**Hand-over note: tilting dividing head for small milling machines**

I visited a dealer who supplies repair shops and training workshops. They need a hand-cranked dividing head with a three-jaw chuck. It bolts to a milling table and turns work through exact angles for gears, flutes, flats and bolt circles. They expect to take 1,500 a year.

**What it must do**
- Give every whole division from 2 to 50. Their wall charts assume 40 crank turns to one turn of the work.
- Also give 24 equal places without counting.
- Tilt the work axis from 10 degrees below level to upright, readable to one degree.
- Hold its tilt against 1,000 N of cutting force at the jaws.
- Lock the work against 20 N m, with no more than 100 N of hand force.
- Need no more than 20 N to free the crank between divisions.

**What it must fit**
- Centre height 100 mm, within 0.1 mm, to match their tailstocks.
- Table slots 16 mm wide.
- Work end: 1 1/2 inch thread, 8 threads an inch, with a Morse taper 2 socket.
- Chuck: 125 mm, with a 95 mm recess and three M8 threads on a 108 mm circle.
- Length no more than 280 mm at any tilt, to leave table for the tailstock. Height no more than 300 mm above the table at any tilt, to stay under the cutter.
- One person lifts it on: 20 kg at most with the chuck.

**Conditions**
Coolant, chips and hand oiling. It is turned slowly and then stands still under the cut. There is no power supply.

**Cost**
A middle-priced tool. Buyers compare prices, but they send back a head that slips.

**Our side**
We are an ordinary machine-accessory maker: turning, milling, grinding and gear cutting in house. Foundries, sheet-metal and laser shops, forges, moulders, heat treaters, platers, spring makers and bearing and fastener dealers are all within reach.

The designer's answer:

**What the cut does to the head**

The jaw tips stand 154 mm ahead of the tilt axis, so 1,000 N there tries to turn the body with 154 N m. The 20 N m on the spindle is small beside that. The tilt clamp therefore sets the frame, and the spindle torque sets the gear and the lock. For the crank I allow 2 N m. The gear alone asks 20 / 40 = 0.5 N m, and friction and a heavy hand take the rest.

**A drum in a cradle, not a body between cheeks**

The obvious tilting frame is a body pivoted between two side cheeks. But the crank's shaft lies 39 mm below the tilt axis and swings with the body, and its bearing flange is 64 mm across. A cheek would need a curved window for it, leaving 39 - 32 = 7 mm of radius for the pivot.

So the body is a drum, 125 mm in diameter and 91 mm wide, lying in a cradle in the base. Both sides stay free for controls. A dovetail band, 140 mm across, runs round the drum and keeps it down. The drum's front is cut flat, so the body enters the cradle flat side down and is then turned in. Below the band's groove 26 mm of iron is left above the sole's keyway.

**Holding the angle by friction**

Two bronze wedges bear on the band's right flank, each drawn by an M6 bolt, class 8.8, from the left. They push the left flank into the base and pull the drum down. At 7.2 N m a bolt pulls about 7.2 / (0.2 x 0.006) = 6,000 N. With friction of 0.15 on both flanks at 67 mm radius, the pair holds 0.15 x 2 x 12,000 x 0.067 = 240 N m against 154. M10 bolts would overload the iron band from an estimated 26 N m, or 18 on oiled threads, and their ordinary torque is higher than that.

**Forty turns inside the drum**

A one-start worm and a 40-tooth wheel give the charts' ratio. At module 1.5 the wheel's pitch diameter is 60 mm and the worm's 18 mm, so the centres are 39 mm apart. The tooth load is 20 / 0.030 = 670 N. Module 2 would be stronger, but puts the worm 49 mm out. Its 32 mm bore would then reach 65 mm, through the drum's 62.5 mm surface. The bronze wheel is throated, so that it touches the hardened worm along a line. The lead angle is 4.8 degrees, so friction keeps the work from driving the crank.

The worm runs in an eccentric iron hub. Turning the hub sets the backlash. Turned 52 degrees, it lowers the worm by 5 x sin 52 = 3.9 mm, out of the wheel.

**Every division, and a crank that misses the table**

Three steel plates with six hole circles each cover 2 to 50. The circles lie at radii of 26 to 46 mm. On the innermost, 37 holes of 3 mm leave 1.4 mm between them. The crank arm slides 12.1 mm each way from a 38 mm throw, which just covers all six. On the outermost circle the arm's end passes 2.4 mm above the table, so there is no room for a larger plate circle at this centre height.

The spring pin enters its hole by 3.5 mm and lifts 10 mm, which also carries it over the 5 mm sector arms that mark the count. Its spring, 0.8 mm wire with 12 working coils, gives 0.72 N/mm: about 8 N seated and 15 N lifted.

**Twenty-four quick places**

A plate on the spindle has 24 holes at 49 mm radius. A lever on the left turns a small pinion, which drives a toothed pin into them. The pin's 1:5 taper seats without play. A ball plunger holds the lever at each end.

**The spindle line**

A 32007 taper roller bearing in front takes the cut. Behind, the spindle runs in a plain 28 mm bore, 14.5 mm long. With the cut 134 mm ahead of the front bearing and 65 mm between supports, the rear carries 1,000 x 134 / 65 = 2,060 N, or 5.5 MPa on the 13.5 mm that bear. At hand speed that needs no second roller bearing. A needle thrust bearing and a split rear nut set the preload. The spindle is 42CrMo4, hardened and ground.

**Locking without pushing the spindle aside**

A screw straight onto the journal would need 20 / (2 x 0.15 x 0.014) = 4,800 N at one spot, and would push the spindle across its play. A slit collar of ductile iron grips all round instead. A second lever screws a shaft against its lugs, 23 mm above the spindle line. The collar hinges at its back, 17.5 mm below that line, so the same grip takes 4,800 x 17.5 / 40.5 = 2,100 N.

**Making 1,500 a year**

Base and body are sand cast in iron, with cored hollows and 3 mm of stock on cut faces. Castings suit these hollow shapes at this number. Cradle and flanks are finished in one set-up, so that they share an axis. Spindle, worm, pins, plunger sleeve and rear nut are turned, and wearing seats are ground. The bearing seat, hub and backplate are turned from iron bar, with the fits of seat and backplate each cut in one chucking. Sector arms and crank arm are milled from flat steel. The sector clip is cut from spring sheet and bent.

**Bought in**

The chuck, both rolling bearings, wheel lock nut, key, ball, ball plunger, oilers, spring pin, screws and side clamps are catalogue items. The chuck's jaws are then ground 1 mm shorter at their outer ends.

**Putting it together**

The body turns into the base, and wedges and bolts follow. Next come the lock collar, lock shaft, index pin, pinion and ball plunger. The spindle is built aside with bearing, seat, key, wheel and nut, put in from the front, and closed with the thrust bearing and rear nut. The worm goes in with its hub in the swung-out position. Thrust plug, hole plate, sector arms, clip and crank follow. The quick-index plate goes on before the chuck, which is bolted to its backplate and screwed onto the nose.

**Check against the brief**

- Divisions 2 to 50, 40 turns: met. The circles have 15 to 20, 21, 23, 27, 29, 31, 33, 37, 39, 41, 43, 47 and 49 holes, and each number from 2 to 50 divides 40 times one of these.
- 24 places without counting: met with the crank, which turns the work until the pin enters the next hole, 360 / 24 = 15 degrees on. To turn the work directly by hand, the worm must first be freed, which takes too much dismantling.
- Tilt from -10 to +90 degrees: missed by 5 to 6 degrees with a nut in the front slot. With side clamps in its place the head reaches the full 10 degrees down. Above level the nut goes back, as the crank arm would strike a clamp. A jaw of full length, fully open and pointing straight down, would touch the table at 9.8 degrees down, so 1 mm is ground off each jaw's outer end. That leaves 100 - 136 x sin 10 - 77 x cos 10 = 0.55 mm above the table, so the jaws' reach has to be measured on the bought chuck. Degree lines are 1.1 mm apart and 0.4 mm wide.
- Tilt holds 1,000 N: 240 N m against 154 worked out; to be tested.
- Lock at 20 N m: an estimated 60 to 81 N on the lever; to be tested.
- Freeing the crank: about 15 N worked out; to be tested.
- Centre height: 100 mm nominal. Clamping takes up 0.05 mm of cradle play, so machining has the other half of the tolerance; to be tested.
- Slots, nose, socket and chuck fit: met, with 15.98 mm keys, a 38.1 mm nose with 8 threads an inch, a Morse 2 socket 17.78 mm wide at the mouth, and a 94.98 mm register with three M8 screws on 108 mm.
- Length: met, 86 + 160 = 246 mm of 280 at the worst tilt with the jaws open, which then reach sqrt(154^2 + 42.7^2) = 160 mm from the tilt axis. Height: met, 100 + 160 = 260 mm of 300 at the worst tilt.
- Mass: met, 17.9 kg of 20 with the chuck.
- Coolant, chips and hand oiling: ball oilers feed the rear bore and the worm. That the front seal keeps coolant out isn't shown.
- Cost: not costed, which must be done before release. The cuts on cradle, band and wheel throat are the first place to save.

These weak spots stay open:

- A nut in the front table slot meets the chuck at 4 to 5 degrees down. For the full 10 degrees the foot is held by low clamps from the sides. Two come in the box, with bolts for 16 mm slots. At 10 mm in from the foot's side the chuck leaves 100 - 85.3 x sin 10 - 51.8 x cos 10 - 17 = 17 mm above the foot, so the clamps may be 15 mm thick there. On the crank's side the clamp goes on the front 20 mm of the foot, clear of the crank arm up to level. At 10 degrees up, on the outermost circle, the arm comes down to 61.2 - sqrt(58.5^2 - 50.2^2) = 31 mm above the table there, and the clamp's top is at 17 + 15 = 32 mm. So above level the nut goes back in the front slot. Their grip must still be tested at 1,000 N.
- The tilt has no end stops, so the chuck must be held while the clamps are slack. A sprung brake shoe in the base must do this instead of a hand, at the price of a stiffer tilt; its force has to be worked out.
- The tilt bolts may get their ordinary 10 N m instead of 7.2. That pulls 10 / (0.2 x 0.006) = 8,300 N, or 12,000 oiled. The oiled pull is past the bolt's proof load of 20.1 x 580 = 11,700 N, so the bolts must become class 10.9, good for 20.1 x 830 = 16,700 N. It is also too near the band's estimated 13,000 N, so bolt and band must be tested together, oiled and past 10 N m. The ordinary torque of class 10.9, about 14 N m, would pull some 17,000 N oiled and could break the band, so 7.2 N m must be marked beside the bolts.
- Turning the work by hand between the 24 places needs the worm freed, and that means taking off crank, sector arms and plate. The two hub screws must give way to a clamp that can be reached with these in place.
- The front seal is only a greased 0.2 mm gap. It must be tried under running coolant, and a lip seal fitted if it leaks.

**A chuck that can drop, a band that can break**

The brake shoe, the class 10.9 bolts with their torque mark and the hub's new clamp are not yet in the model that follows, and they hold up the release. So do the costing, the test of bolt and band, the coolant test, the test of the side clamps' grip and the measuring of the jaws' reach. The side clamps and their bolts are bought in and not drawn.

design.py (build123d, millimetres) builds the pieces and their assembly, and ends with product, the parts list, where each made piece names the folder of its shop programs. Its other words: bodies: what moves as one, the first standing still; joins: how the copies of a body hold; joints: a tree, each at 0 in the pose drawn; stops: copies that meet at the end of a range; couples: gears, screws, belts and cables; followers: pushed along until they touch; springs: their two ends; order: each copy with the way it comes from, and how far; show: about six seconds of the product at work; stands: false if it is held, hung or bolted down; mounted: what a wall, door or bench holds; beside: lies by the product; carries: the load of its use; yearly: how many are made in a year; spec: the ratings, loads, sizes and flows of such a product; turn: leaves its place by turning. Part 1 of 2:

FILE: design.py
"""Semi-universal dividing head, size BS-0, with a three-jaw chuck."""
from math import acos, atan, cos, degrees, hypot, pi, radians, sin, sqrt, tan

from build123d import *

# x counts from the middle plane toward the crank, y from the tilt axis toward the chuck.

CENTRE = 100  # centre height
EASY, RUN, SNUG, TIGHT = 0.1, 0.04, 0.02, 0.02  # easy, running and locating play; interference
CLOSE = 0.015  # play of a ground journal in a honed bore
EDGE = 0.5
TAP_DEEP, TAP_SHORT = 13, 7  # thread depths
TICK = 0.4  # width of an engraved line
COARSE = {3: 0.5, 4: 0.7, 5: 0.8, 6: 1, 8: 1.25, 10: 1.5}  # ISO metric pitches
CLEAR = {4: 4.5, 5: 5.5, 6: 6.6, 8: 9, 10: 10.5}  # clearance holes, ISO 273
COUNTERBORE, COUNTERSINK = {4: 7.5, 5: 9.5, 6: 11}, 9.4  # for ISO 4762 heads, and for ISO 10642 M4
FLAT_HEAD_D = 8.96

# Base
BASE_W, BASE_REAR, BASE_FRONT, BASE_EDGE = 90, -86, 75, 1
SHOULDER_H, LIP_H, LIP_Y, FOOT_H = 91, 45, 35.5, 17
SLOT_W, SLOT_L = 16, 23  # for the bolts and keys of a 16 mm table slot
KEYWAY_DEPTH, KEYWAY_END, KEY_SCREWS_Y = 3, -48, (-24, 41)
TABLE_KEY_L, TABLE_KEY_H = 20, 8
RELIEF_D, RELIEF_Z = 48, 97
NOTCH_W, NOTCH_Z = 34, 37.4  # room for the direct plate at 10 degrees down
POCKET_W, POCKET_TOP, POCKET_R = 61, 54, 3
POCKET_END, POCKET_END_TOP = -36, 29

# Body and tilt clamps
BODY_W, FRONT, DRUM_R, BAND_R, BAND_NECK, BAND_EDGE = 91, 30, 62.5, 70, 60, 1.5
SIDE = BODY_W / 2
DOVETAIL, ROOT_R = 76, 2
FLANK = tan(radians(90 - DOVETAIL))
CRADLE_PLAY, BAND_GAP, LIP_EDGE, GROOVE_CORNER = 0.05, 0.9, 2.5, 1.1
GROOVE_R = BAND_R + BAND_GAP
CLAMP_R, CLAMP_ANGLES, WEDGE_D, WEDGE_FACE = 77, (209, 281), 25, 43.5
TILT_BOLT, TILT_WASHER_T = 6, 1.6  # class 8.8, tightened to 7.2 N m; M10 could break the band
WEDGE_L, WEDGE_THREAD, CLAMP_FLOOR = 26, 14, 16
WEDGE_X, WEDGE_FLAT = WEDGE_FACE - WEDGE_L, BAND_R + EDGE - CLAMP_R
TILT = (-10, 90)
TILT_TICKS = (5, 7, 9)  # lengths at every 1, 5 and 10 degrees
BLOCK_W, BLOCK_L, BLOCK_H = 13, 18, CENTRE - SHOULDER_H
BLOCK_AT, BLOCK_SEAT = (SIDE - BLOCK_W / 2, -72), 2.8
CAVITY_D, CAVITY_Y = 68, -19
OILER_D, OILER_L, OILER_Y, OILWAY_D = 6, 6, -45, 4.2
CENTRE_HOLE_D, CENTRE_HOLE_DEPTH = 7, 5

# Spindle: diameters, and where along y the steps end
TAIL, TAIL_D, BORE_D = -69, 25, 18
FINE = 1.5  # pitch of the nuts and the plug
JOURNAL_D, JOURNAL_Y = 28, (-51.5, -18)
WHEEL_NUT_D, WHEEL_NUT_OD, WHEEL_NUT_W = 30, 45, 9  # lock nut KMK6
WHEEL_BORE, KEY_W, KEY_L, KEY_Y, KEY_DEPTH = 32, 5, 16, 1.5, 3  # key DIN 6885
WHEEL_SEAT_D = WHEEL_BORE + 0.01  # k5, so that the wheel runs true
BEARING_BORE, BEARING_OD, BEARING_W, CUP_W, BEARING_Y = 35, 62, 18, 14, 11  # 32007
COLLAR_D, FLANGE_D, FLANGE_Y = 44, 66, 31
NOSE_SEAT, NOSE_PILOT_L, NOSE_NECK_D, NOSE_EDGE = 47, 5, 34, 2
TAIL_RELIEF, WHEEL_RELIEF = (-59, -56.5), (-10.5, -8)
NOSE_D, NOSE_PITCH, NOSE_Y = 38.1, 25.4 / 8, (57, 72)  # nose 1 1/2 inch, 8 threads an inch; its register has the thread's size
NOSE_CREST_D = 38  # ground to class 2A, so that the backplate's register passes over it
MORSE_D, MORSE_TAPER, MORSE_L = 17.78, 0.05, 67  # Morse taper 2
THRUST_OD, THRUST_W, THRUST_Y = 42, 4, -52  # needle cage and two washers
NUT_D, NUT_W, NUT_RECESS_D, NUT_HOLES_R, NUT_ANGLE = 44, 10, 46, 17, 18
WRENCH_D, WRENCH_DEPTH, NUT_SCREW_HEAD, NUT_SCREW_RIM = 5, 4, 7.5, 0.45  # head DIN 965 M4
NUT_SLIT, NUT_LEAF, NUT_MOUTH_D, NUT_MOUTH, NUT_SCREW_L = 0.8, 3.2, 25.5, 1, 8
NUT_Y = THRUST_Y - THRUST_W - NUT_W
SEAT_D, SEAT_T = 86, 7
SEAT_LIP, SEAT_LIP_D, SEAT_SCREWS_R, SEAT_SINK, LABYRINTH = 3, 56, 38, 4.2, 0.2
SEAT_Y = BEARING_Y - SEAT_LIP
SEAT_L = FRONT + SEAT_T - SEAT_Y

# Worm gear
MODULE, TEETH, WORM_PITCH_D, BACKLASH = 1.5, 40, 18, 0.06
PRESSURE = radians(20)
LEAD, LEAD_ANGLE = pi * MODULE, degrees(atan(MODULE / WORM_PITCH_D))
WORM_D, WORM_ROOT_D = WORM_PITCH_D + 2 * MODULE, WORM_PITCH_D - 2.5 * MODULE
WORM_Y, WORM_Z = -2, -(MODULE * TEETH + WORM_PITCH_D) / 2
WHEEL_W, WHEEL_SHIFT, WHEEL_HUB_D, WHEEL_KEYWAY = 14, 0.3, 42, 2.3
WHEEL_R, THROAT_R, THROAT_W = MODULE * TEETH / 2, WORM_PITCH_D / 2 - MODULE, 7
WHEEL_D = MODULE * (TEETH + 2 + 2 * WHEEL_SHIFT)
WHEEL_Y = WORM_Y - WHEEL_W / 2
WHEEL_L = BEARING_Y - WHEEL_Y
SHAFT_D, FLATS = 14, 9
WORM_L, WORM_END, WORM_COLLAR, SPACER_T, SPACER_BORE = 22, -28, (18, 22), 2, 14.25
BALL_D, BALL_X, BALL_CUP_D, BALL_CUP_L, BALL_CONE = 12, -26, 16, 8, 140
BALL_POINT = (BALL_D + EASY) / 2 / tan(radians(BALL_CONE / 2))
BALL_FLOOR = BALL_X + BALL_D / 2 / sin(radians(BALL_CONE / 2)) - BALL_POINT
PLUG_D, PLUG_L, PLUG_SLOT = 20, 13, 2
PLUG_X, PLUG_SCREW = BALL_X - BALL_D / 2, (-40, WORM_Z - 2)

# Eccentric hub, hole plate and sector
ECCENTRIC, HUB_D, HUB_SCREWS_R = 5, 32, 23
HUB_TIGHT, HUB_SWING, HUB_ARC = -1, 52, 56  # no backlash; out of mesh; the slots, with travel left for wear
HUB_SLOT_W, HUB_SINK_W, HUB_SINK, HUB_OILER_ANGLE, HUB_OILWAY_R = 5.5, 9.5, 5.5, 70, 11
HUB_X, HUB_Y, HUB_FLOOR = WORM_COLLAR[1] + SPACER_T, WORM_Y + ECCENTRIC, PLUG_X + 1
HUB_FLANGE_D, BOSS_D, BOSS_END, CLIP_GROOVE_D, CLIP_GROOVE_W = 64, 21, 72, 18, 2.5
PLATE_D, PLATE_T, PLATE_X, PLATE_SCREWS_R = 100, 7, 56, 16
PLATE_FACE = PLATE_X + PLATE_T
HOLE_D, HOLE_DEPTH = 3, 4.5
CIRCLES = (26, 30, 34, 38, 42, 46)  # radii; the three plates give every division from 2 to 50
HOLES_A, HOLES_B, HOLES_C = (15, 16, 17, 18, 19, 20), (21, 23, 27, 29, 31, 33), (37, 39, 41, 43, 47, 49)
RING_D, RING_BORE, RING_T, RING_GAP = 36, 21.3, 2.5, 0.3
BLADE_W, BLADE_R, BLADE_T, BLADE_BEVEL, BEVEL_FROM = 9, 47, 4.8, 2.4, 21
SECTOR_ANGLE, SECTOR_OPEN, SECTOR_SCREW = 266, 2, (20.5, 5.5)
CLIP_T, CLIP_D, CLIP_MOUTH, CLIP_BEND_R, CLIP_SLOPE, CLIP_FREE = 0.5, 34, 17.4, 30, 10, 4
EAR_W, EAR_L, EAR_BEND, EAR_R = 8, 6, 25, 2
CLIP_BAND, CLIP_PAD = 3.5, 4  # the narrow back lets the mouth spring open
CLIP_LEG = (CLIP_GROOVE_W - CLIP_T - CLIP_BEND_R * (1 - cos(radians(CLIP_SLOPE)))) / sin(radians(CLIP_SLOPE))
CLIP_X = PLATE_FACE + 2 * RING_T

# Crank and plunger
CRANK_ANGLE, THROW = 117, CIRCLES[3]
WORM_PHASE = LEAD * (CRANK_ANGLE + 90) / 360  # where the worm's groove lies in line with its flats
ARM_X, ARM_T, ARM_W, ARM_TAIL, ARM_SLOT, ARM_EDGE = 77, 10, 25, 17, 17.5, 1
ARM_FACE = ARM_X + ARM_T
WASHER_D, WASHER_TOP_D, WASHER_T, WASHER_RIM = 22, 13, 5, 1.5
SLEEVE_X, SLEEVE_L, SLEEVE_D, SLEEVE_NOSE_D = 72, 56, 14.5, 12
SLEEVE_SEAT_D, SLEEVE_WALL, PISTON_D, PISTON_L, GUIDE_D, STEM_D = 13.5, 5, 9, 16, 6.6, 5
PIN_ENTRY, PIN_CONE, PULL = 3.5, 7, 10
PIN_X = PLATE_FACE - PIN_ENTRY
SPRING_D, SPRING_WIRE, SPRING_FREE, SPRING_COILS = 8.6, 0.8, 46, 12
SPRING_X, SPRING_L = SLEEVE_X + PISTON_L, SLEEVE_L - SLEEVE_WALL - PISTON_L
GRIP_X, GRIP_L, GRIP_D, KNURL_D, KNURL_L = 100, 52, 22, 24, 17
KNURL_TEETH, KNURL_ROWS, KNURL_PITCH, KNURL_DEPTH = 42, 13, 1, 0.25
CROSS_PIN_X, CROSS_PIN_D, CROSS_PIN_L, CROSS_PIN_ANGLE, STEM_END = 144, 3, 20, 25, 147.5

# Direct indexing
DIAL_D, DIAL_T, DIAL_Y, DIAL_BORE, DIAL_SCREWS_R = 110, 8, 38, 48, 29.5
DIAL_HOLES, DIAL_HOLES_R, DIAL_HOLE_D = 24, 49, 6
DIAL_TICKS = (2, 3, 4)
DIAL_TICK_D, DIAL_TICK_DEPTH = 1, 0.06  # round-bottomed lines
PINION_MODULE, PINION_TEETH, PINION_SHIFT, PINION_W = 0.6, 14, 0.3, 12
PINION_R = PINION_MODULE * PINION_TEETH / 2
PINION_Y, PINION_Z, LIMIT_X = 10, 53.5, -20
NECK_D, NECK_L, LIMIT_GROOVE, PINION_FLOOR = 7, 8, 8.2, 8
INDEX_ANGLE, INDEX_SWING = 19, 90
INDEX_STROKE = PINION_R * radians(INDEX_SWING)
INDEX_PIN_Y, INDEX_ENTRY, INDEX_TAPER, RACK_Y, RACK_RUNOUT = -6, 4.5, 1 / 5, (5.5, 19.5), 7.5
INDEX_VENT = 0.5  # depth of the flat that vents the bore behind the pin
INDEX_L, INDEX_TIP_D = DIAL_Y + INDEX_ENTRY - INDEX_PIN_Y, DIAL_HOLE_D - INDEX_TAPER * INDEX_ENTRY
INDEX_CONE = (NECK_D - INDEX_TIP_D) / INDEX_TAPER
DETENT_D, DETENT_L, DETENT_BALL, DETENT_STROKE = 8, 16, 4.5, 1.5  # ball plunger M8
DETENT_NOSE, DETENT_PRESS = 3.8, 0.9  # from the pinion's axis to the plunger's nose; how far its ball is pushed in
DIMPLE_D, DIMPLE_PILOT, DIMPLE_DEPTH = 3.6, 1.5, 2
DIMPLE_IN, DIMPLE_OUT = 10, 4  # degrees that each lies past the lever's end
INDEX_FLOOR = INDEX_PIN_Y - INDEX_STROKE
RACK_LINE = PINION_Z - DIAL_HOLES_R - PINION_R - PINION_SHIFT * PINION_MODULE
POINTER_T, POINTER_W, POINTER_PAD, POINTER_ANGLE = 1, 20, 10, 19
TONGUE_W, TONGUE_RUN, TONGUE_L, TONGUE_TIP, TONGUE_BEND, TONGUE_R = 5, 8, 9, 5, 28, 2

# Levers and spindle lock
LEVER_D, BOSS_X, CONE_D, CONE_RIM, CONE_L, CONE_ANGLE = 10, -52, 18, 6, 11.5, 18
HANDLE_D, HANDLE_ROOT_D, HANDLE_L, HANDLE_TAPER = 9.5, 7.5, 35, 22
STUD_D, STUD_L, STUD_TAP, STUD_NECK_D, STUD_NECK_L = 6, 8, 10, 4.7, 1.6
LOCK_Y, LOCK_Z, LOCK_ANGLE, LOCK_TIGHT = -30, 23, -22, -60
LOCK_OD, LOCK_W, LUG_W, LUG_PLAY, LOCK_SLIT = 42, 14, 18, 0.3, 2  # the play lies on the lever's side
LOCK_POINT_D, LOCK_HOLE_D = 5.5, 5.8  # dog point, as wide as that of ISO 4028 M8, and its seat
LOCK_THREAD, LOCK_PITCH, LOCK_START, LOCK_SCREW, LOCK_TIP = 8, 1, -25, (-30, -12), -7.5
LOCK_ROOM_D, LOCK_FLOOR, LOCK_ROOM_TOP = 46, -37.5, 24.5

# Backplate and chuck: plain chuck 125, recess 95, three M8 on 108
CHUCK_D, CHUCK_L, CHUCK_Y, CHUCK_BORE = 125, 58, 69, 32
REGISTER_D, REGISTER_H, CHUCK_SCREWS_R = 95, 3.5, 54
BACKPLATE_T, BACKPLATE_HUB_D = 13, 56
JAW_W, JAW_L, JAW_H, JAW_FOOT, JAW_OPEN = 17, 53, 27, 16, 14
JAW_GROUND = 1  # ground off each jaw's outer end, to clear the table at 10 degrees down
KEY_SQUARE, KEY_SOCKET_Z, CHUCK_OILER = 10, 22, (25, 150)

# Beside the head lie two hole plates, and the keys and screws for the sole
SPARES_X, SPARES_Y, SPARES_APART = -140, (-50, 55, 125, 150), 30

UP = (Align.CENTER, Align.CENTER, Align.MIN)
DOWN = (Align.CENTER, Align.CENTER, Align.MAX)
CUT = Mode.SUBTRACT
FLIP = Rot(180, 0, 0)


def polar(r, angle):
    return r * cos(radians(angle)), r * sin(radians(angle))


def across(x=0, y=0, z=0, angle=0):
    """A frame whose z points to the crank's side; angles are those seen from there."""
    return Pos(x, y, z) * Plane.YZ.location * Rot(0, 0, angle)


def along(y=0, x=0, z=0, angle=0):
    """A frame whose z points along the spindle, toward the chuck."""
    return Pos(x, y, z) * Rot(-90, 0, 0) * Rot(0, 0, angle)


def rounds(start, *steps, mode=Mode.ADD):
    """Cylinders along z, end to end; each step is (diameter, where it ends)."""
    for d, end in steps:
        with Locations((0, 0, (start + end) / 2)):
            Cylinder(d / 2, abs(end - start), mode=mode)
        start = end


def tapped(d, depth, pitch=None):
    """A blind thread down from z = 0; its core hole goes two pitches further."""
    pitch = pitch or COARSE[d]
    rounds(1, (d, -depth), (d - pitch, -depth - 2 * pitch), mode=CUT)


def rims(piece, *places):
    """The circular edges at each (diameter, z)."""
    return [e for e in piece.edges().filter_by(GeomType.CIRCLE) for d, z in places
            if abs(2 * e.radius - d) < 0.15 and abs(e.arc_center.Z - z) < 0.01]


def tick_length(degree, lengths):
    return lengths[(degree % 5 == 0) + (degree % 10 == 0)]


def flank_x(r):
    return BAND_NECK / 2 + (r - DRUM_R) * FLANK


def gear_outline(module, teeth, shift):
    """Involute teeth; the first points along x."""
    pitch = module * teeth / 2
    base, root, tip = pitch * cos(PRESSURE), pitch + module * (shift - 1.25), pitch + module * (shift + 1)
    half = (module * (pi / 2 + 2 * shift * tan(PRESSURE)) - BACKLASH) / (2 * pitch) + tan(PRESSURE) - PRESSURE

    def point(tooth, side, r):
        roll = acos(min(1, base / r))
        return polar(r, 360 * tooth / teeth + side * degrees(half - tan(roll) + roll))

    with BuildSketch() as outline:
        with BuildLine():
            for k in range(teeth):
                for side in (-1, 1):
                    Spline(*[point(k, side, root + (tip - root) * i / 5) for i in range(6)])
                RadiusArc(point(k, -1, tip), point(k, 1, tip), -tip)
                RadiusArc(point(k, 1, root), point(k + 1, -1, root), -root)
        make_face()
    return outline.sketch


def rack_gap(module):
    """Corners (height over the pitch line, place along it) of the gap between two straight teeth."""
    corners = [(h * module, module * (pi / 4 + h * tan(PRESSURE))) for h in (-1.25, 1.2)]
    return [(h, -w) for h, w in corners] + corners[::-1]


def cradle_section():
    """Corners (radius, x) of the room that the body swings in."""
    lip = DRUM_R + CRADLE_PLAY
    flank = [(r, flank_x(r) + CRADLE_PLAY) for r in (DRUM_R + LIP_EDGE, GROOVE_R)]
    half = [(0, SIDE), (lip, SIDE), (lip, BAND_NECK / 2 + LIP_EDGE), *flank]
    return [(r, -x) for r, x in half] + half[::-1]


def drum_section():
    """Corners (radius, x) of the drum and its dovetail band."""
    crest = flank_x(BAND_R - EDGE)
    half = [(0, SIDE), (DRUM_R, SIDE), (DRUM_R, BAND_NECK / 2), (BAND_R - EDGE, crest), (BAND_R, crest - BAND_EDGE)]
    return [(r, -x) for r, x in half] + half[::-1]


CLAMPS = [polar(CLAMP_R, angle) for angle in CLAMP_ANGLES]
HUB_SCREWS = [(HUB_Y + y, WORM_Z + z) for y, z in (polar(HUB_SCREWS_R, a + HUB_SWING - HUB_ARC / 2) for a in (0, 180))]
POINTER_SEAT = Rot(-POINTER_ANGLE, 0, 0) * Pos(0, 0, BAND_R)
HUB_OILER = Rot(0, 0, HUB_OILER_ANGLE) * across(HUB_FLANGE_D / 2, 0, (PLATE_X - SIDE) / 2)
CONE_END = BOSS_X - CONE_RIM - CONE_L
CONE_END_R = CONE_D / 2 - CONE_L * tan(radians(CONE_ANGLE))
HANDLE_SEAT = Pos((CONE_D / 2 + CONE_END_R) / 2, 0, CONE_END + CONE_L / 2) * Rot(0, 90 + CONE_ANGLE, 0)
DIMPLES = [Rot(0, 0, a - INDEX_ANGLE) * across(NECK_D / 2, 0, LIMIT_X) for a in (-DIMPLE_IN, INDEX_SWING + DIMPLE_OUT)]
PINION_TIPS = [PINION_Y + PINION_R * radians(INDEX_ANGLE + 90 + 360 * k / PINION_TEETH) for k in range(-PINION_TEETH, PINION_TEETH)]
RACK_GAPS = [y - INDEX_PIN_Y for y in PINION_TIPS if RACK_Y[0] < y < RACK_Y[1]]


def bolt_pocket(reach=0):
    """The cored room over the rear bolt slot, carried on by reach behind the base."""
    rear = BASE_REAR - reach
    top = POCKET_TOP + reach * (POCKET_TOP - POCKET_END_TOP) / (POCKET_END - BASE_REAR)
    with BuildPart() as pocket:
        with BuildSketch(Plane.YZ):
            Polygon((rear, FOOT_H), (POCKET_END, FOOT_H), (POCKET_END, POCKET_END_TOP), (rear, top), align=None)
        extrude(amount=POCKET_W / 2, both=True)
        fillet(pocket.edges().filter_by(lambda e: e.center().Y > rear + 1), POCKET_R)
    return pocket.part


def base_outline():
    with BuildSketch() as outline:
        Polygon((BASE_REAR, 0), (BASE_FRONT, 0), (BASE_FRONT, FOOT_H), (LIP_Y, FOOT_H), (LIP_Y, LIP_H),
                (0, LIP_H), (0, SHOULDER_H), (BASE_REAR, SHOULDER_H), align=None)
    return outline.sketch


def make_base():
    with BuildPart() as base:
        extrude(Plane.YZ * base_outline(), BASE_W / 2, both=True)
        chamfer(base.faces().sort_by(Axis.Y)[0].edges().sort_by(Axis.Z)[1:], BASE_EDGE)
        with BuildSketch(Plane.XY.offset(CENTRE)):
            cradle = Polygon(*[(x, r) for r, x in cradle_section()], align=None)
            fillet(cradle.vertices().group_by(Axis.Y)[-1], GROOVE_CORNER)
        revolve(axis=Axis((0, 0, CENTRE), (1, 0, 0)), mode=CUT)
        add(bolt_pocket(), mode=CUT)
        with Locations(along(z=RELIEF_Z)):
            rounds(BASE_REAR, (RELIEF_D, 0), mode=CUT)
        with Locations((0, LIP_Y, NOTCH_Z)):
            Box(NOTCH_W, LIP_Y, LIP_H, align=UP, mode=CUT)
        with BuildSketch():
            with Locations((0, BASE_REAR), (0, BASE_FRONT)):
                SlotOverall(2 * SLOT_L, SLOT_W, rotation=90)
        extrude(amount=FOOT_H, mode=CUT)
        with BuildSketch():
            SlotCenterPoint((0, BASE_FRONT), (0, KEYWAY_END), SLOT_W)
        extrude(amount=KEYWAY_DEPTH, mode=CUT)
        with Locations(*[Pos(0, y) * FLIP for y in KEY_SCREWS_Y]):
            tapped(5, FOOT_H)
        with Locations(*[across(0, y, CENTRE + z) for y, z in CLAMPS]):
            rounds(-SIDE, (CLEAR[TILT_BOLT], CLAMP_FLOOR), (WEDGE_D, SIDE), mode=CUT)
        with Locations((*BLOCK_AT, SHOULDER_H)):
            tapped(6, TAP_DEEP)
    return base.part


def make_body():
    with BuildPart() as body:
        with BuildSketch():
            drum = Polygon(*[(x, r) for r, x in drum_section()], align=None)
            fillet(drum.vertices().filter_by(lambda v: abs(v.X) < SIDE and v.Y < DRUM_R + 1), ROOT_R)
        revolve(axis=Axis.X)
        split(bisect_by=Plane.XZ.offset(-FRONT))
        chamfer(body.faces().sort_by(Axis.Y)[-1].edges().filter_by(Axis.Z), BASE_EDGE)
        with Locations(along()):  # spindle line
            rounds(-BAND_R, (NUT_RECESS_D, THRUST_Y), (JOURNAL_D, LOCK_FLOOR), (LOCK_ROOM_D, CAVITY_Y), (CAVITY_D, FRONT), mode=CUT)
            with Locations((0, 0, FRONT)), PolarLocations(SEAT_SCREWS_R, 3, -90):
                tapped(4, TAP_DEEP)
        with BuildSketch(Plane.XZ.offset(-CAVITY_Y)):  # slot for the lock sleeve's lugs
            SlotCenterPoint((0, LOCK_ROOM_TOP / 2), (0, LOCK_ROOM_TOP), LUG_W)
        extrude(amount=CAVITY_Y - LOCK_FLOOR, mode=CUT)
        with Locations(across(0, LOCK_Y, LOCK_Z)):
            rounds(-SIDE, (LEVER_D, LOCK_START), (LOCK_THREAD, 0), mode=CUT)
        with Locations(across(0, HUB_Y, WORM_Z)):  # worm line
            rounds(-SIDE, (PLUG_D, HUB_FLOOR), (HUB_D, SIDE), mode=CUT)
        with Locations(along(0, *PLUG_SCREW)):
            rounds(FRONT, (6, HUB_Y), mode=CUT)
        with Locations(*[across(SIDE, y, z) for y, z in HUB_SCREWS]):
            tapped(5, TAP_DEEP)
        with Locations(along(z=DIAL_HOLES_R)):  # index pin, pinion and detent
            rounds(FRONT, (LEVER_D, INDEX_FLOOR), mode=CUT)
        with Locations(across(0, PINION_Y, PINION_Z)):
            rounds(-SIDE, (LEVER_D, PINION_FLOOR), mode=CUT)
        with Locations(along(0, LIMIT_X, PINION_Z)):
            rounds(FRONT, (DETENT_D, PINION_Y), mode=CUT)
        with Locations(POINTER_SEAT):
            tapped(4, TAP_SHORT)
        with Locations(across(-SIDE, OILER_Y)):
            rounds(0, (OILER_D, OILER_L + 1), (OILWAY_D, SIDE), mode=CUT)
        with Locations(across(-SIDE)):
            rounds(0, (CENTRE_HOLE_D, CENTRE_HOLE_DEPTH), mode=CUT)
        for length in TILT_TICKS:  # tilt scale
            with Locations(*[across(SIDE, angle=180 - a) * Pos(DRUM_R, 0) for a in range(TILT[0], TILT[1] + 1)
                             if tick_length(a, TILT_TICKS) == length]):
                Box(2 * length, TICK / sqrt(2), TICK / sqrt(2), rotation=(45, 0, 0), mode=CUT)
    return body.part


def make_clamp_wedge():
    """x points away from the tilt axis; the notch takes the band's whole flank, and the tail under the band keeps the wedge square."""
    inner, root = CLAMP_R - WEDGE_D / 2, DRUM_R + LIP_EDGE
    corners = [(inner, 0), (CLAMP_R, 0), *[(r, flank_x(max(r, root)) - WEDGE_X) for r in (CLAMP_R, root, inner)]]
    with BuildPart() as notch:
        with BuildSketch(Plane.XZ):
            Polygon(*[(r - CLAMP_R, z) for r, z in corners], align=None)
        revolve(axis=Axis((-CLAMP_R, 0, 0), (0, 0, 1)))
        split(bisect_by=Plane.YZ.offset(WEDGE_FLAT), keep=Keep.BOTTOM)
    with BuildPart() as wedge:
        rounds(0, (WEDGE_D - EASY, WEDGE_L))
        chamfer(wedge.edges().filter_by(GeomType.CIRCLE), EDGE)
        rounds(0, (CLEAR[TILT_BOLT], WEDGE_L - WEDGE_THREAD), (TILT_BOLT, WEDGE_L), mode=CUT)
        add(notch.part, mode=CUT)
    return wedge.part


def screwed_block(width, length, height, screw):
    with BuildPart() as block:
        with BuildSketch():
            RectangleRounded(width, length, 1)
        extrude(amount=height)
        rounds(0, (CLEAR[screw], BLOCK_SEAT), (COUNTERBORE[screw], height), mode=CUT)
    return block.part


def make_index_block():
    """Its top edge, at centre height, reads the tilt scale."""
    return screwed_block(BLOCK_W, BLOCK_L, BLOCK_H, 6)


def make_table_key():
    """Lines the head up in a 16 mm table slot."""
    return screwed_block(SLOT_W - SNUG, TABLE_KEY_L, TABLE_KEY_H, 5)


def make_pointer():
    with BuildPart() as pointer:
        with BuildSketch(Plane.YZ):
            with BuildLine():
                flat = Line((-POINTER_PAD / 2, POINTER_T / 2), (TONGUE_RUN, POINTER_T / 2))
                bend = JernArc(flat @ 1, flat % 1, TONGUE_R + POINTER_T / 2, -TONGUE_BEND)
                tongue = PolarLine(bend @ 1, TONGUE_L, -TONGUE_BEND)
            trace(line_width=POINTER_T)
        extrude(amount=TONGUE_W / 2, both=True)
        Box(POINTER_W, POINTER_PAD, POINTER_T, align=UP)
        Hole(CLEAR[4] / 2)
        with BuildSketch(Pos(0, (tongue @ 1).X, (tongue @ 1).Y) * Rot(-TONGUE_BEND, 0, 0)):
            Polygon((TICK / 2, 0), (TONGUE_W / 2, -TONGUE_TIP), (TONGUE_W / 2, 0), align=None)
            mirror(about=Plane.YZ)
        extrude(amount=POINTER_T, both=True, mode=CUT)
    return pointer.part


def make_spindle():
    with BuildPart() as spindle:
        rounds(TAIL, (TAIL_D, TAIL_RELIEF[0]), (TAIL_D - 2, TAIL_RELIEF[1]), (TAIL_D, JOURNAL_Y[0]),
               (JOURNAL_D - CLOSE, JOURNAL_Y[1]), (WHEEL_NUT_D, WHEEL_RELIEF[0]), (WHEEL_NUT_D - 2, WHEEL_RELIEF[1]),
               (WHEEL_SEAT_D, BEARING_Y + EDGE), (BEARING_BORE + TIGHT, BEARING_Y + BEARING_W), (COLLAR_D, FLANGE_Y),
               (FLANGE_D, DIAL_Y), (DIAL_BORE - SNUG, NOSE_SEAT), (NOSE_D - SNUG, NOSE_SEAT + NOSE_PILOT_L),
               (NOSE_NECK_D, NOSE_Y[0]), (NOSE_CREST_D, NOSE_Y[1]))
        chamfer(rims(spindle, (NOSE_CREST_D, NOSE_Y[1])), NOSE_EDGE)
        chamfer(rims(spindle, (TAIL_D, TAIL), (WHEEL_NUT_D, JOURNAL_Y[1])), 1)
        chamfer(rims(spindle, (JOURNAL_D, JOURNAL_Y[0]), (WHEEL_BORE, WHEEL_RELIEF[1]), (BEARING_BORE, BEARING_Y + EDGE),
                     (FLANGE_D, FLANGE_Y), (FLANGE_D, DIAL_Y), (DIAL_BORE, NOSE_SEAT)), EDGE)
        rounds(TAIL, (BORE_D, NOSE_Y[1] - MORSE_L), mode=CUT)
        chamfer(rims(spindle, (BORE_D, TAIL)), 1)
        with Locations((0, 0, NOSE_Y[1])):
            Cone((MORSE_D - MORSE_TAPER * MORSE_L) / 2, MORSE_D / 2, MORSE_L, align=DOWN, mode=CUT)
        with BuildSketch(Plane.YZ.offset(WHEEL_BORE / 2 - KEY_DEPTH)):
            with Locations((0, KEY_Y)):
                SlotOverall(KEY_L, KEY_W, rotation=90)
        extrude(amount=KEY_W, mode=CUT)
        with Locations((0, 0, FLANGE_Y)), PolarLocations(DIAL_SCREWS_R, 3):
            rounds(0, (4, DIAL_Y - FLANGE_Y), mode=CUT)
    return spindle.part


def make_bearing_seat():
    """Its rim stands on the body's face and closes round the spindle's flange as a greased gap seal."""
    mouth = FLANGE_Y - EDGE - SEAT_Y
    with BuildPart() as seat:
        rounds(0, (CAVITY_D - SNUG, SEAT_L - SEAT_T), (SEAT_D, SEAT_L))
        rounds(0, (SEAT_LIP_D, SEAT_LIP), (BEARING_OD - TIGHT, mouth), (FLANGE_D + 2 * LABYRINTH, SEAT_L), mode=CUT)
        chamfer(rims(seat, (CAVITY_D, 0), (BEARING_OD, mouth), (SEAT_D, SEAT_L)), EDGE)
        with Locations((0, 0, SEAT_L)), PolarLocations(SEAT_SCREWS_R, 3, -90):
            CounterBoreHole(CLEAR[4] / 2, COUNTERBORE[4] / 2, SEAT_SINK)
    return seat.part


def wheel_gap(z):
    """The gap that the worm's thread rolls out in the wheel, z from the wheel's middle plane."""
    rise, tip = LEAD / (2 * pi), sqrt((WORM_PITCH_D / 2 + 1.25 * MODULE) ** 2 - z ** 2)

    def point(side, reach):
        """Where the thread's flank, so far from the worm's axis, touches the wheel; side 0 is the thread's middle."""
        r = hypot(reach, z)
        flank = side * (LEAD / 4 + BACKLASH / 2 - (r - WORM_PITCH_D / 2) * tan(PRESSURE)) - rise * atan(z / reach)
        slope = rise * z / r ** 2 - side * tan(PRESSURE) * reach / r
        x = (WORM_PITCH_D / 2 - reach) / slope if side else 0
        return Vector(x, -WORM_Z - reach).rotate(Axis.Z, degrees((x - flank) / WHEEL_R))

    with BuildSketch(Plane.XY.offset(WHEEL_W / 2 + z)) as gap:
        with BuildLine():
            left, right = [Spline(*[point(side, tip + (THROAT_R - 1 - tip) * k / 4) for k in range(5)]) for side in (-1, 1)]
            ThreePointArc(left @ 0, point(0, tip), right @ 0)
            Line(left @ 1, right @ 1)
        make_face()
    return gap.sketch


def make_worm_wheel():
    """In its throat the teeth wrap the worm, and touch it along a line."""
    # Beside the throat the teeth run out as helical ones
    twist = degrees(WHEEL_W * tan(radians(LEAD_ANGLE)) / WHEEL_R)
    teeth = gear_outline(MODULE, TEETH, WHEEL_SHIFT).face().rotate(Axis.Z, 180 / TEETH - twist / 2)
    gap = loft([wheel_gap(THROAT_W * k / 4) for k in range(-2, 3)])
    with BuildPart() as wheel:
        add(Solid.extrude_linear_with_rotation(teeth, (0, 0, 0), (0, 0, WHEEL_W), twist))
        with Locations((0, 0, WHEEL_W / 2)):
            Torus(-WORM_Z, THROAT_R, mode=CUT)
        with PolarLocations(0, TEETH):
            add(gap, mode=CUT)
        rounds(WHEEL_W, (WHEEL_HUB_D, WHEEL_L))
        Hole(WHEEL_BORE / 2)
        Box(WHEEL_BORE / 2 + WHEEL_KEYWAY, KEY_W, WHEEL_L, align=(Align.MIN, Align.CENTER, Align.MIN), mode=CUT)
    return wheel.part


def make_rear_nut():
    with BuildPart() as nut:
        rounds(0, (NUT_D, NUT_W))
        chamfer(nut.edges().filter_by(GeomType.CIRCLE), EDGE)
        rounds(0, (TAIL_D, NUT_W - NUT_MOUTH), (NUT_MOUTH_D, NUT_W), mode=CUT)
        with Locations((NUT_D / 2, 0, NUT_LEAF)):
            Box(NUT_D, NUT_D, NUT_SLIT, align=UP, mode=CUT)
        with Locations((-NUT_HOLES_R, 0)):  # for a pin wrench
            rounds(0, (WRENCH_D, WRENCH_DEPTH), mode=CUT)
        with Locations(Pos(NUT_HOLES_R, 0) * FLIP):
            Hole(4 / 2)
            CounterSinkHole(CLEAR[4] / 2, NUT_SCREW_HEAD / 2, NUT_LEAF, 90)
    return nut.part


def make_direct_plate():
    with BuildPart() as plate:
        rounds(0, (DIAL_D, DIAL_T))
        Hole(DIAL_BORE / 2)
        chamfer(rims(plate, (DIAL_D, DIAL_T), (DIAL_BORE, 0)), EDGE)
        with Locations((0, 0, DIAL_T)):
            with PolarLocations(DIAL_HOLES_R, DIAL_HOLES):
                CounterSinkHole(DIAL_HOLE_D / 2, DIAL_HOLE_D / 2 + EDGE, counter_sink_angle=90)
            with PolarLocations(DIAL_SCREWS_R, 3):
                CounterSinkHole(CLEAR[4] / 2, COUNTERSINK / 2, counter_sink_angle=90)
        with Locations(*[(*polar((DIAL_D + DIAL_TICK_D) / 2 - DIAL_TICK_DEPTH, a), tick_length(a, DIAL_TICKS)) for a in range(360)]):
            Cylinder(DIAL_TICK_D / 2, DIAL_T, align=DOWN, mode=CUT)
    return plate.part


def make_backplate():
    face = CHUCK_Y - NOSE_SEAT
    with BuildPart() as plate:
        rounds(0, (BACKPLATE_HUB_D, face - BACKPLATE_T), (CHUCK_D, face), (REGISTER_D - SNUG, face + REGISTER_H))
        Hole(NOSE_D / 2)
        chamfer(rims(plate, (CHUCK_D, face - BACKPLATE_T)), 1.5)
        chamfer(rims(plate, (BACKPLATE_HUB_D, 0), (NOSE_D, 0), (CHUCK_D, face), (REGISTER_D, face + REGISTER_H)), EDGE)
        with PolarLocations(CHUCK_SCREWS_R, 3):
            Hole(CLEAR[8] / 2)
    return plate.part


def worm_blank():
    end = ARM_FACE - EDGE
    with BuildPart() as blank:
        rounds(WORM_END, (BALL_CUP_D, WORM_END + BALL_CUP_L), (SHAFT_D, -WORM_L / 2), (WORM_D, WORM_L / 2),
               (SHAFT_D, WORM_COLLAR[0]), (WORM_D, WORM_COLLAR[1]), (SHAFT_D - CLOSE, end))
        chamfer(rims(blank, (BALL_CUP_D, WORM_END), (SHAFT_D, end)), EDGE)
    return blank.part


def make_worm_shaft():
    # The flanks are chased and nitrided, and not ground
    with BuildPart() as turn:
        with BuildLine():
            Helix(LEAD, LEAD, WORM_PITCH_D / 2)
        with BuildSketch(Plane.XZ):
            Polygon(*[(WORM_PITCH_D / 2 + h, w) for h, w in rack_gap(MODULE)], align=None)
        sweep(is_frenet=True)
    with BuildPart() as worm:
        add(worm_blank())
        for k in range(-4, 3):
            add(Pos(0, 0, WORM_PHASE + k * LEAD) * turn.part, mode=CUT)
        with Locations((0, 0, ARM_X)), GridLocations(0, FLATS - EASY + SHAFT_D, 1, 2):
            Box(SHAFT_D, SHAFT_D, ARM_T, align=UP, mode=CUT)
        with Locations((0, 0, ARM_FACE - EDGE)):
            tapped(6, STUD_TAP)
        rounds(WORM_END, (BALL_D + EASY, BALL_FLOOR), mode=CUT)
        with Locations((0, 0, BALL_FLOOR)):
            Cone((BALL_D + EASY) / 2, 0, BALL_POINT, align=UP, mode=CUT)
    return worm.part


def make_spacer_ring():
    with BuildPart() as ring:
        rounds(0, (WORM_D, SPACER_T))
        Hole(SPACER_BORE / 2)
    return ring.part


def make_thrust_plug():
    with BuildPart() as plug:
        rounds(0, (PLUG_D, PLUG_L))
        chamfer(plug.edges().filter_by(GeomType.CIRCLE), 1)
        Box(PLUG_D, PLUG_SLOT, PLUG_SLOT, align=UP, mode=CUT)
    return plug.part


def hub_slot(middle, width):
    with BuildSketch() as slot:
        SlotArc(Edge.make_circle(HUB_SCREWS_R, start_angle=middle - HUB_ARC / 2, end_angle=middle + HUB_ARC / 2), width)
    return slot.sketch


def make_worm_hub():
    """z = 0 is the face that lies on the body."""
    top = PLATE_X - SIDE
    with BuildPart() as hub:
        rounds(HUB_X - SIDE, (HUB_D - RUN, 0), (HUB_FLANGE_D, top))
        chamfer(rims(hub, (HUB_D, HUB_X - SIDE), (HUB_FLANGE_D, 0)), EDGE)
        for width, depth in ((HUB_SLOT_W, top), (HUB_SINK_W, HUB_SINK)):
            with BuildSketch(Plane.XY.offset(top)):
                add([hub_slot(middle, width) for middle in (0, 180)])
            extrude(amount=-depth, mode=CUT)
        with Locations((-ECCENTRIC, 0)):
            rounds(top, (BOSS_D - RUN, CLIP_X - SIDE), (CLIP_GROOVE_D, CLIP_X - SIDE + CLIP_GROOVE_W), (BOSS_D - RUN, BOSS_END - SIDE))
            Hole(SHAFT_D / 2)
            with Locations((0, 0, top)), PolarLocations(PLATE_SCREWS_R, 3):
                tapped(4, TAP_SHORT)
        with Locations(HUB_OILER):
            rounds(0, (OILER_D, -OILER_L - 1), (OILWAY_D, -HUB_FLANGE_D / 2), mode=CUT)
            with Locations((0, 0, -OILER_L - 1)):
                Cone(0, OILER_D / 2, 0.3 * OILER_D, align=DOWN, mode=CUT)
        with Locations(polar(HUB_OILWAY_R, HUB_OILER_ANGLE)):  # the oiler's overflow fills the sump that the worm dips in
            rounds(HUB_X - SIDE, (OILWAY_D, top / 2), mode=CUT)
    return hub.part


def hole_plate(counts):
    with BuildPart() as plate:
        rounds(0, (PLATE_D, PLATE_T))
        Hole(BOSS_D / 2)
        chamfer(plate.edges().filter_by(GeomType.CIRCLE), EDGE)
        with Locations((0, 0, PLATE_T)):
            for holes, r in zip(counts, CIRCLES):
                with PolarLocations(r, holes, CRANK_ANGLE):
                    Hole(HOLE_D / 2, HOLE_DEPTH)
            with PolarLocations(PLATE_SCREWS_R, 3):
                CounterSinkHole(CLEAR[4] / 2, COUNTERSINK / 2, counter_sink_angle=90)
    return plate.part


def make_hole_plate():
    return hole_plate(HOLES_C)


def make_hole_plate_a():
    return hole_plate(HOLES_A)


def make_hole_plate_b():
    return hole_plate(HOLES_B)


def sector_arm(side, ring_z, thick):
    """A ring of half height and a blade along x, whose bevelled edge is radial."""
    with BuildPart() as arm:
        with Locations((BLADE_R / 2, side * BLADE_W / 2)):
            Box(BLADE_R, BLADE_W, thick, align=UP)
        with Locations((BEVEL_FROM + BLADE_R / 2, 0, thick)):
            Box(BLADE_R, BLADE_BEVEL * sqrt(2), BLADE_BEVEL * sqrt(2), rotation=(45, 0, 0), mode=CUT)
        with Locations((BEVEL_FROM, 0, thick)):
            Cone(0, BLADE_BEVEL, BLADE_BEVEL, align=DOWN, mode=CUT)
        rounds(ring_z, (RING_D, ring_z + RING_T))
        rounds(RING_T - ring_z, (RING_D + 2 * RING_GAP, 2 * RING_T - ring_z), mode=CUT)
        Hole(RING_BORE / 2)
    return arm.part


def make_lower_sector_arm():
    with BuildPart() as arm:
        add(sector_arm(1, 0, BLADE_T))
        with Locations(SECTOR_SCREW):
            Hole(3 / 2)
    return arm.part


def make_upper_sector_arm():
    return sector_arm(-1, RING_T, 2 * RING_T)


def clip_relief():
    with BuildSketch() as relief:
        Circle(CLIP_D / 2 - CLIP_BAND)
        split(bisect_by=Plane.YZ.offset(-CLIP_PAD), keep=Keep.BOTTOM)
        fillet(relief.vertices(), 1.5)
    return relief.sketch


def clip_outline():
    with BuildSketch() as outline:
        Circle(CLIP_D / 2)
        Rectangle(CLIP_D, EAR_W, align=(Align.MAX, Align.CENTER))
        Circle(CLIP_GROOVE_D / 2 + EASY, mode=CUT)
        add(clip_relief(), mode=CUT)
        Rectangle(CLIP_D, CLIP_MOUTH, align=(Align.MIN, Align.CENTER), mode=CUT)
    return outline.sketch


def make_sector_clip():
    """A bowed horseshoe spring: its crown bears under the hub's rim, its ends on the upper sector arm."""
    with BuildPart() as clip:
        with BuildSketch(Plane.XZ):
            with BuildLine():
                crown = CenterArc((0, -CLIP_BEND_R - CLIP_T), CLIP_BEND_R + CLIP_T / 2, 90 - CLIP_SLOPE, 2 * CLIP_SLOPE)
                PolarLine(crown @ 0, CLIP_LEG, -CLIP_SLOPE)
                back = PolarLine(crown @ 1, CLIP_LEG, 180 + CLIP_SLOPE)
                heel = JernArc(back @ 1, back % 1, EAR_R + CLIP_T / 2, -EAR_BEND)
                PolarLine(heel @ 1, EAR_L, 180 + CLIP_SLOPE - EAR_BEND)
            trace(line_width=CLIP_T)
        extrude(amount=CLIP_D, both=True)
        extrude(clip_outline(), CLIP_D, both=True, mode=Mode.INTERSECT)
    return clip.part


def make_crank_arm():
    with BuildPart() as arm:
        with BuildSketch():
            SlotCenterPoint(((THROW - ARM_TAIL) / 2, 0), (THROW, 0), ARM_W)
        extrude(amount=ARM_T)
        chamfer(arm.edges().group_by(Axis.Z)[-1], ARM_EDGE)
        with BuildSketch():
            SlotCenterToCenter(2 * ARM_SLOT, FLATS)
            with Locations((THROW, 0)):
                Circle(SLEEVE_SEAT_D / 2)
        extrude(amount=ARM_T, mode=CUT)
        with Locations(along(0, THROW, ARM_T / 2)):
            rounds(0, (4, -ARM_W), mode=CUT)
    return arm.part

def make_crank_washer():
    with BuildPart() as washer:
        rounds(0, (WASHER_D, WASHER_RIM))
        with Locations((0, 0, WASHER_RIM)):
            Cone(WASHER_D / 2, WASHER_TOP_D / 2, WASHER_T - WASHER_RIM, align=UP)
        Hole(CLEAR[6] / 2)
    return washer.part


def make_plunger_sleeve():
    with BuildPart() as sleeve:
        rounds(0, (SLEEVE_NOSE_D, ARM_X - SLEEVE_X), (SLEEVE_SEAT_D - SNUG, ARM_FACE - SLEEVE_X), (SLEEVE_D - 0.2, SLEEVE_L))
        chamfer(rims(sleeve, (SLEEVE_NOSE_D, 0), (SLEEVE_D - 0.2, SLEEVE_L)), 1)
        rounds(0, (PISTON_D, SLEEVE_L - SLEEVE_WALL), (STEM_D + 0.2, SLEEVE_L), mode=CUT)
    return sleeve.part


def make_plunger_pin():
    """z = 0 is where the piston leaves the sleeve."""
    with BuildPart() as pin:
        rounds(PIN_X - SLEEVE_X, (HOLE_D - RUN, 0), (PISTON_D - RUN, PISTON_L), (GUIDE_D, PISTON_L + SPRING_L - PULL),
               (STEM_D - RUN, STEM_END - SLEEVE_X))
        Cone((HOLE_D - RUN) / 2, (PISTON_D - EDGE) / 2, PIN_CONE, align=DOWN)
        chamfer(rims(pin, (HOLE_D, PIN_X - SLEEVE_X), (STEM_D, STEM_END - SLEEVE_X)), EDGE)
        with Locations(across(z=CROSS_PIN_X - SLEEVE_X)):
            Hole(CROSS_PIN_D / 2)
    return pin.part


def make_plunger_spring():
    with BuildPart() as spring:
        rounds(0, (SPRING_D, SPRING_L))
        Hole(SPRING_D / 2 - SPRING_WIRE)
    return spring.part


def handle_blank():
    with BuildPart() as grip:
        rounds(0, (GRIP_D, GRIP_L - KNURL_L), (KNURL_D, GRIP_L))
        chamfer(rims(grip, (KNURL_D, GRIP_L)), 1.5)
        chamfer(rims(grip, (GRIP_D, 0), (KNURL_D, GRIP_L - KNURL_L)), 0.8)
        rounds(0, (SLEEVE_D, SLEEVE_X + SLEEVE_L - GRIP_X), (STEM_D, STEM_END + EDGE - GRIP_X), mode=CUT)
        with Locations(across(z=CROSS_PIN_X - GRIP_X)):
            Hole(CROSS_PIN_D / 2)
    return grip.part


def make_crank_handle():
    with BuildPart() as diamond:
        with BuildSketch(Plane.YZ):
            Polygon(*[polar(0.85 * KNURL_PITCH, a) for a in (0, 90, 180, 270)])
        loft([*diamond.pending_faces, Vertex(-KNURL_DEPTH, 0, 0)])
    with BuildPart() as grip:
        add(handle_blank())
        with Locations(*[Pos(Z=GRIP_L - KNURL_L + (k + 2) * KNURL_PITCH) * Rot(Z=180 * k / KNURL_TEETH) for k in range(KNURL_ROWS)]):
            with PolarLocations(KNURL_D / 2 + SNUG, KNURL_TEETH):
                add(diamond.part, mode=CUT)
    return grip.part


def make_index_pin():
    """Its taper seats in the direct plate's hole; its tail stops on the floor of the bore."""
    front = FRONT - INDEX_PIN_Y
    with BuildPart() as pin:
        rounds(0, (LEVER_D - CLOSE, front), (NECK_D, INDEX_L - INDEX_CONE))
        with Locations((0, 0, INDEX_L)):
            Cone(NECK_D / 2, INDEX_TIP_D / 2, INDEX_CONE, align=DOWN)
        chamfer(rims(pin, (LEVER_D, 0), (LEVER_D, front)), 0.8)
        with BuildSketch(Plane.XZ):
            with Locations((RACK_LINE + PINION_MODULE, RACK_Y[0] - RACK_RUNOUT - INDEX_PIN_Y)):
                RectangleRounded(LEVER_D, RACK_Y[1] - RACK_Y[0] + 2 * RACK_RUNOUT, EDGE, align=Align.MIN)
            with Locations(*[(RACK_LINE, z) for z in RACK_GAPS]):
                Polygon(*rack_gap(PINION_MODULE), align=None)
            with Locations((LEVER_D / 2 - INDEX_VENT, 0)):
                Rectangle(LEVER_D, RACK_GAPS[0], align=Align.MIN)
        extrude(amount=LEVER_D, both=True, mode=CUT)
    return pin.part


def lever_boss():
    with BuildPart() as boss:
        rounds(BOSS_X - CONE_RIM, (CONE_D, BOSS_X))
        with Locations((0, 0, CONE_END)):
            Cone(CONE_END_R, CONE_D / 2, CONE_L, align=UP)
        chamfer(rims(boss, (CONE_D, BOSS_X), (2 * CONE_END_R, CONE_END)), EDGE)
        with Locations(HANDLE_SEAT):
            tapped(STUD_D, STUD_TAP)
    return boss.part


def make_pinion_shaft():
    """The detent's nose keeps it in by its groove; the ball, on a dimple's flank, presses the pin home or holds it out."""
    with BuildPart() as shaft:
        extrude(gear_outline(PINION_MODULE, PINION_TEETH, PINION_SHIFT), PINION_W / 2, both=True)
        rounds(BOSS_X, (LEVER_D - RUN, LIMIT_X - LIMIT_GROOVE / 2), (NECK_D, LIMIT_X + LIMIT_GROOVE / 2),
               (LEVER_D - RUN, -PINION_W / 2 - NECK_L), (NECK_D, -PINION_W / 2))
        with Locations(*DIMPLES):
            rounds(0, (DIMPLE_PILOT, -DIMPLE_DEPTH), mode=CUT)
            Cone(0, DIMPLE_D / 2, DIMPLE_D / 2, align=DOWN, mode=CUT)
        add(lever_boss())
    return shaft.part


def make_lock_shaft():
    """It pushes with a small point, so that little of the lever's torque goes in friction."""
    with BuildPart() as shaft:
        rounds(BOSS_X, (LEVER_D - EASY, LOCK_SCREW[0]), (LOCK_THREAD, LOCK_SCREW[1]), (LOCK_POINT_D, LOCK_TIP))
        chamfer(rims(shaft, (LOCK_THREAD, LOCK_SCREW[1])), 0.8)
        add(lever_boss())
    return shaft.part


def lock_outline():
    with BuildSketch() as outline:
        Circle(LOCK_OD / 2)
        SlotCenterPoint((-LUG_PLAY / 2, LOCK_ROOM_TOP / 2), (-LUG_PLAY / 2, LOCK_ROOM_TOP - EDGE), LUG_W - LUG_PLAY)
        fillet(outline.vertices().filter_by(lambda v: 1 < v.Y < LOCK_OD / 2), 3.2)
    return outline.sketch


def make_lock_sleeve():
    """A slit collar; the lock shaft squeezes its two lugs against the wall of their slot."""
    with BuildPart() as sleeve:
        extrude(lock_outline(), LOCK_W)
        Hole(JOURNAL_D / 2)
        Box(LOCK_SLIT, LOCK_OD, LOCK_W, align=(Align.CENTER, Align.MIN, Align.MIN), mode=CUT)
        with Locations(across(0, LOCK_Z, LOCK_W / 2)):
            rounds(-LOCK_TIP, (LOCK_HOLE_D, LOCK_OD), mode=CUT)
    return sleeve.part


def make_lever_handle():
    with BuildPart() as handle:
        rounds(-STUD_L, (STUD_D, -STUD_NECK_L), (STUD_NECK_D, 0))
        Cone(HANDLE_ROOT_D / 2, HANDLE_D / 2, HANDLE_TAPER, align=UP)
        rounds(HANDLE_TAPER, (HANDLE_D, HANDLE_L))
        fillet(rims(handle, (HANDLE_D, HANDLE_L)), 3)
        chamfer(rims(handle, (STUD_D, -STUD_L)), 0.7)
    return handle.part


# Bought parts

def jaw_section(play):
    with BuildSketch() as section:
        Rectangle(JAW_W + 2 * play, JAW_FOOT + play, align=(Align.CENTER, Align.MAX))
        with Locations((0, -7.5)), GridLocations(JAW_W + 2 * play, 0, 2, 1):
            Rectangle(7, 5 - 2 * play, mode=CUT)
    return section.sketch


def make_chuck_body():
    with BuildPart() as chuck:
        rounds(0, (CHUCK_D, CHUCK_L))
        chamfer(rims(chuck, (CHUCK_D, CHUCK_L)), 1.5)
        rounds(0, (REGISTER_D, REGISTER_H + 0.5), (CHUCK_BORE, CHUCK_L), mode=CUT)
        with PolarLocations(CHUCK_SCREWS_R, 3):
            rounds(0, (8, 16), mode=CUT)
        with BuildSketch(*[Rot(0, 0, a) * across(z=CHUCK_L) for a in (90, 210, 330)]):
            add(jaw_section(0.05))
            with Locations((0, -JAW_FOOT)):
                Rectangle(JAW_W + 0.1, 7)
        extrude(amount=CHUCK_D, mode=CUT)
        with Locations(*[Rot(0, 0, a) * across(CHUCK_D / 2, 0, KEY_SOCKET_Z) for a in (30, 150, 270)]):  # pinion heads
            rounds(0, (25, -4), mode=CUT)
            rounds(-4, (23, -1.2))
            Cone(5, 10, 5, align=DOWN, mode=CUT)
            Box(KEY_SQUARE, KEY_SQUARE, 14, align=DOWN, mode=CUT)
        with Locations((*polar(*CHUCK_OILER), CHUCK_L)):
            rounds(0, (OILER_D, -OILER_L), mode=CUT)
    return chuck.part


def make_chuck_jaw():
    """x = 0 is the gripping land, z = 0 the chuck's face."""
    with BuildPart() as jaw:
        extrude(Plane.YZ * jaw_section(0), JAW_L)
        for k in (1, 2, 3):  # steps, with their gripping grooves
            length, height = JAW_L * k / 3, JAW_H * (4 - k) / 3
            Box(length, JAW_W, height, align=(Align.MIN, Align.CENTER, Align.MIN))
            with Locations((length, 0, height - 3), (length, 0, height - 6)):
                Box(1, JAW_W, 1, rotation=(0, 45, 0), mode=CUT)
        with Locations((0, 0, -JAW_FOOT)), GridLocations(0, JAW_W, 1, 2):
            Box(10, 10, JAW_FOOT + JAW_H, rotation=(0, 0, 45), align=UP, mode=CUT)
        split(bisect_by=Plane.YZ.offset(JAW_L - JAW_GROUND), keep=Keep.BOTTOM)
        with Locations(*[(0, 0, z) for z in range(2, JAW_H, 5)]):
            Box(1, JAW_W, 1, rotation=(0, 45, 0), mode=CUT)
    return jaw.part


def make_bearing_cup():
    with BuildPart() as cup:
        rounds(0, (BEARING_OD, CUP_W))
        fillet(rims(cup, (BEARING_OD, 0)), 1)
        Cone(BEARING_OD / 2 - 5.5, BEARING_OD / 2 - 1.5, CUP_W, align=UP, mode=CUT)
    return cup.part


def make_bearing_cone():
    with BuildPart() as cone:
        Cone(BEARING_OD / 2 - 5.5 - RUN, BEARING_OD / 2 - 1.5 - RUN, CUP_W, align=UP)  # the ring of rollers
        split(bisect_by=Plane.XY.offset(2))
        rounds(0, (COLLAR_D, BEARING_W))
        Hole(BEARING_BORE / 2)
        fillet(rims(cone, (BEARING_BORE, BEARING_W)), 1)
    return cone.part


def make_washer(bore, d, thick):
    with BuildPart() as washer:
        rounds(0, (d, thick))
        Hole(bore / 2)
    return washer.part


def make_wheel_nut():
    with BuildPart() as nut:
        add(make_washer(WHEEL_NUT_D, WHEEL_NUT_OD, WHEEL_NUT_W))
        with PolarLocations(WHEEL_NUT_OD / 2, 4):
            Box(4, 5, WHEEL_NUT_W, align=UP, mode=CUT)
    return nut.part


def make_key():
    with BuildPart() as key:
        with BuildSketch():
            SlotOverall(KEY_L, KEY_W)
        extrude(amount=KEY_W)
    return key.part


def make_ball(d, z=0):
    with BuildPart() as ball, Locations((0, 0, z)):
        Sphere(d / 2)
    return ball.part
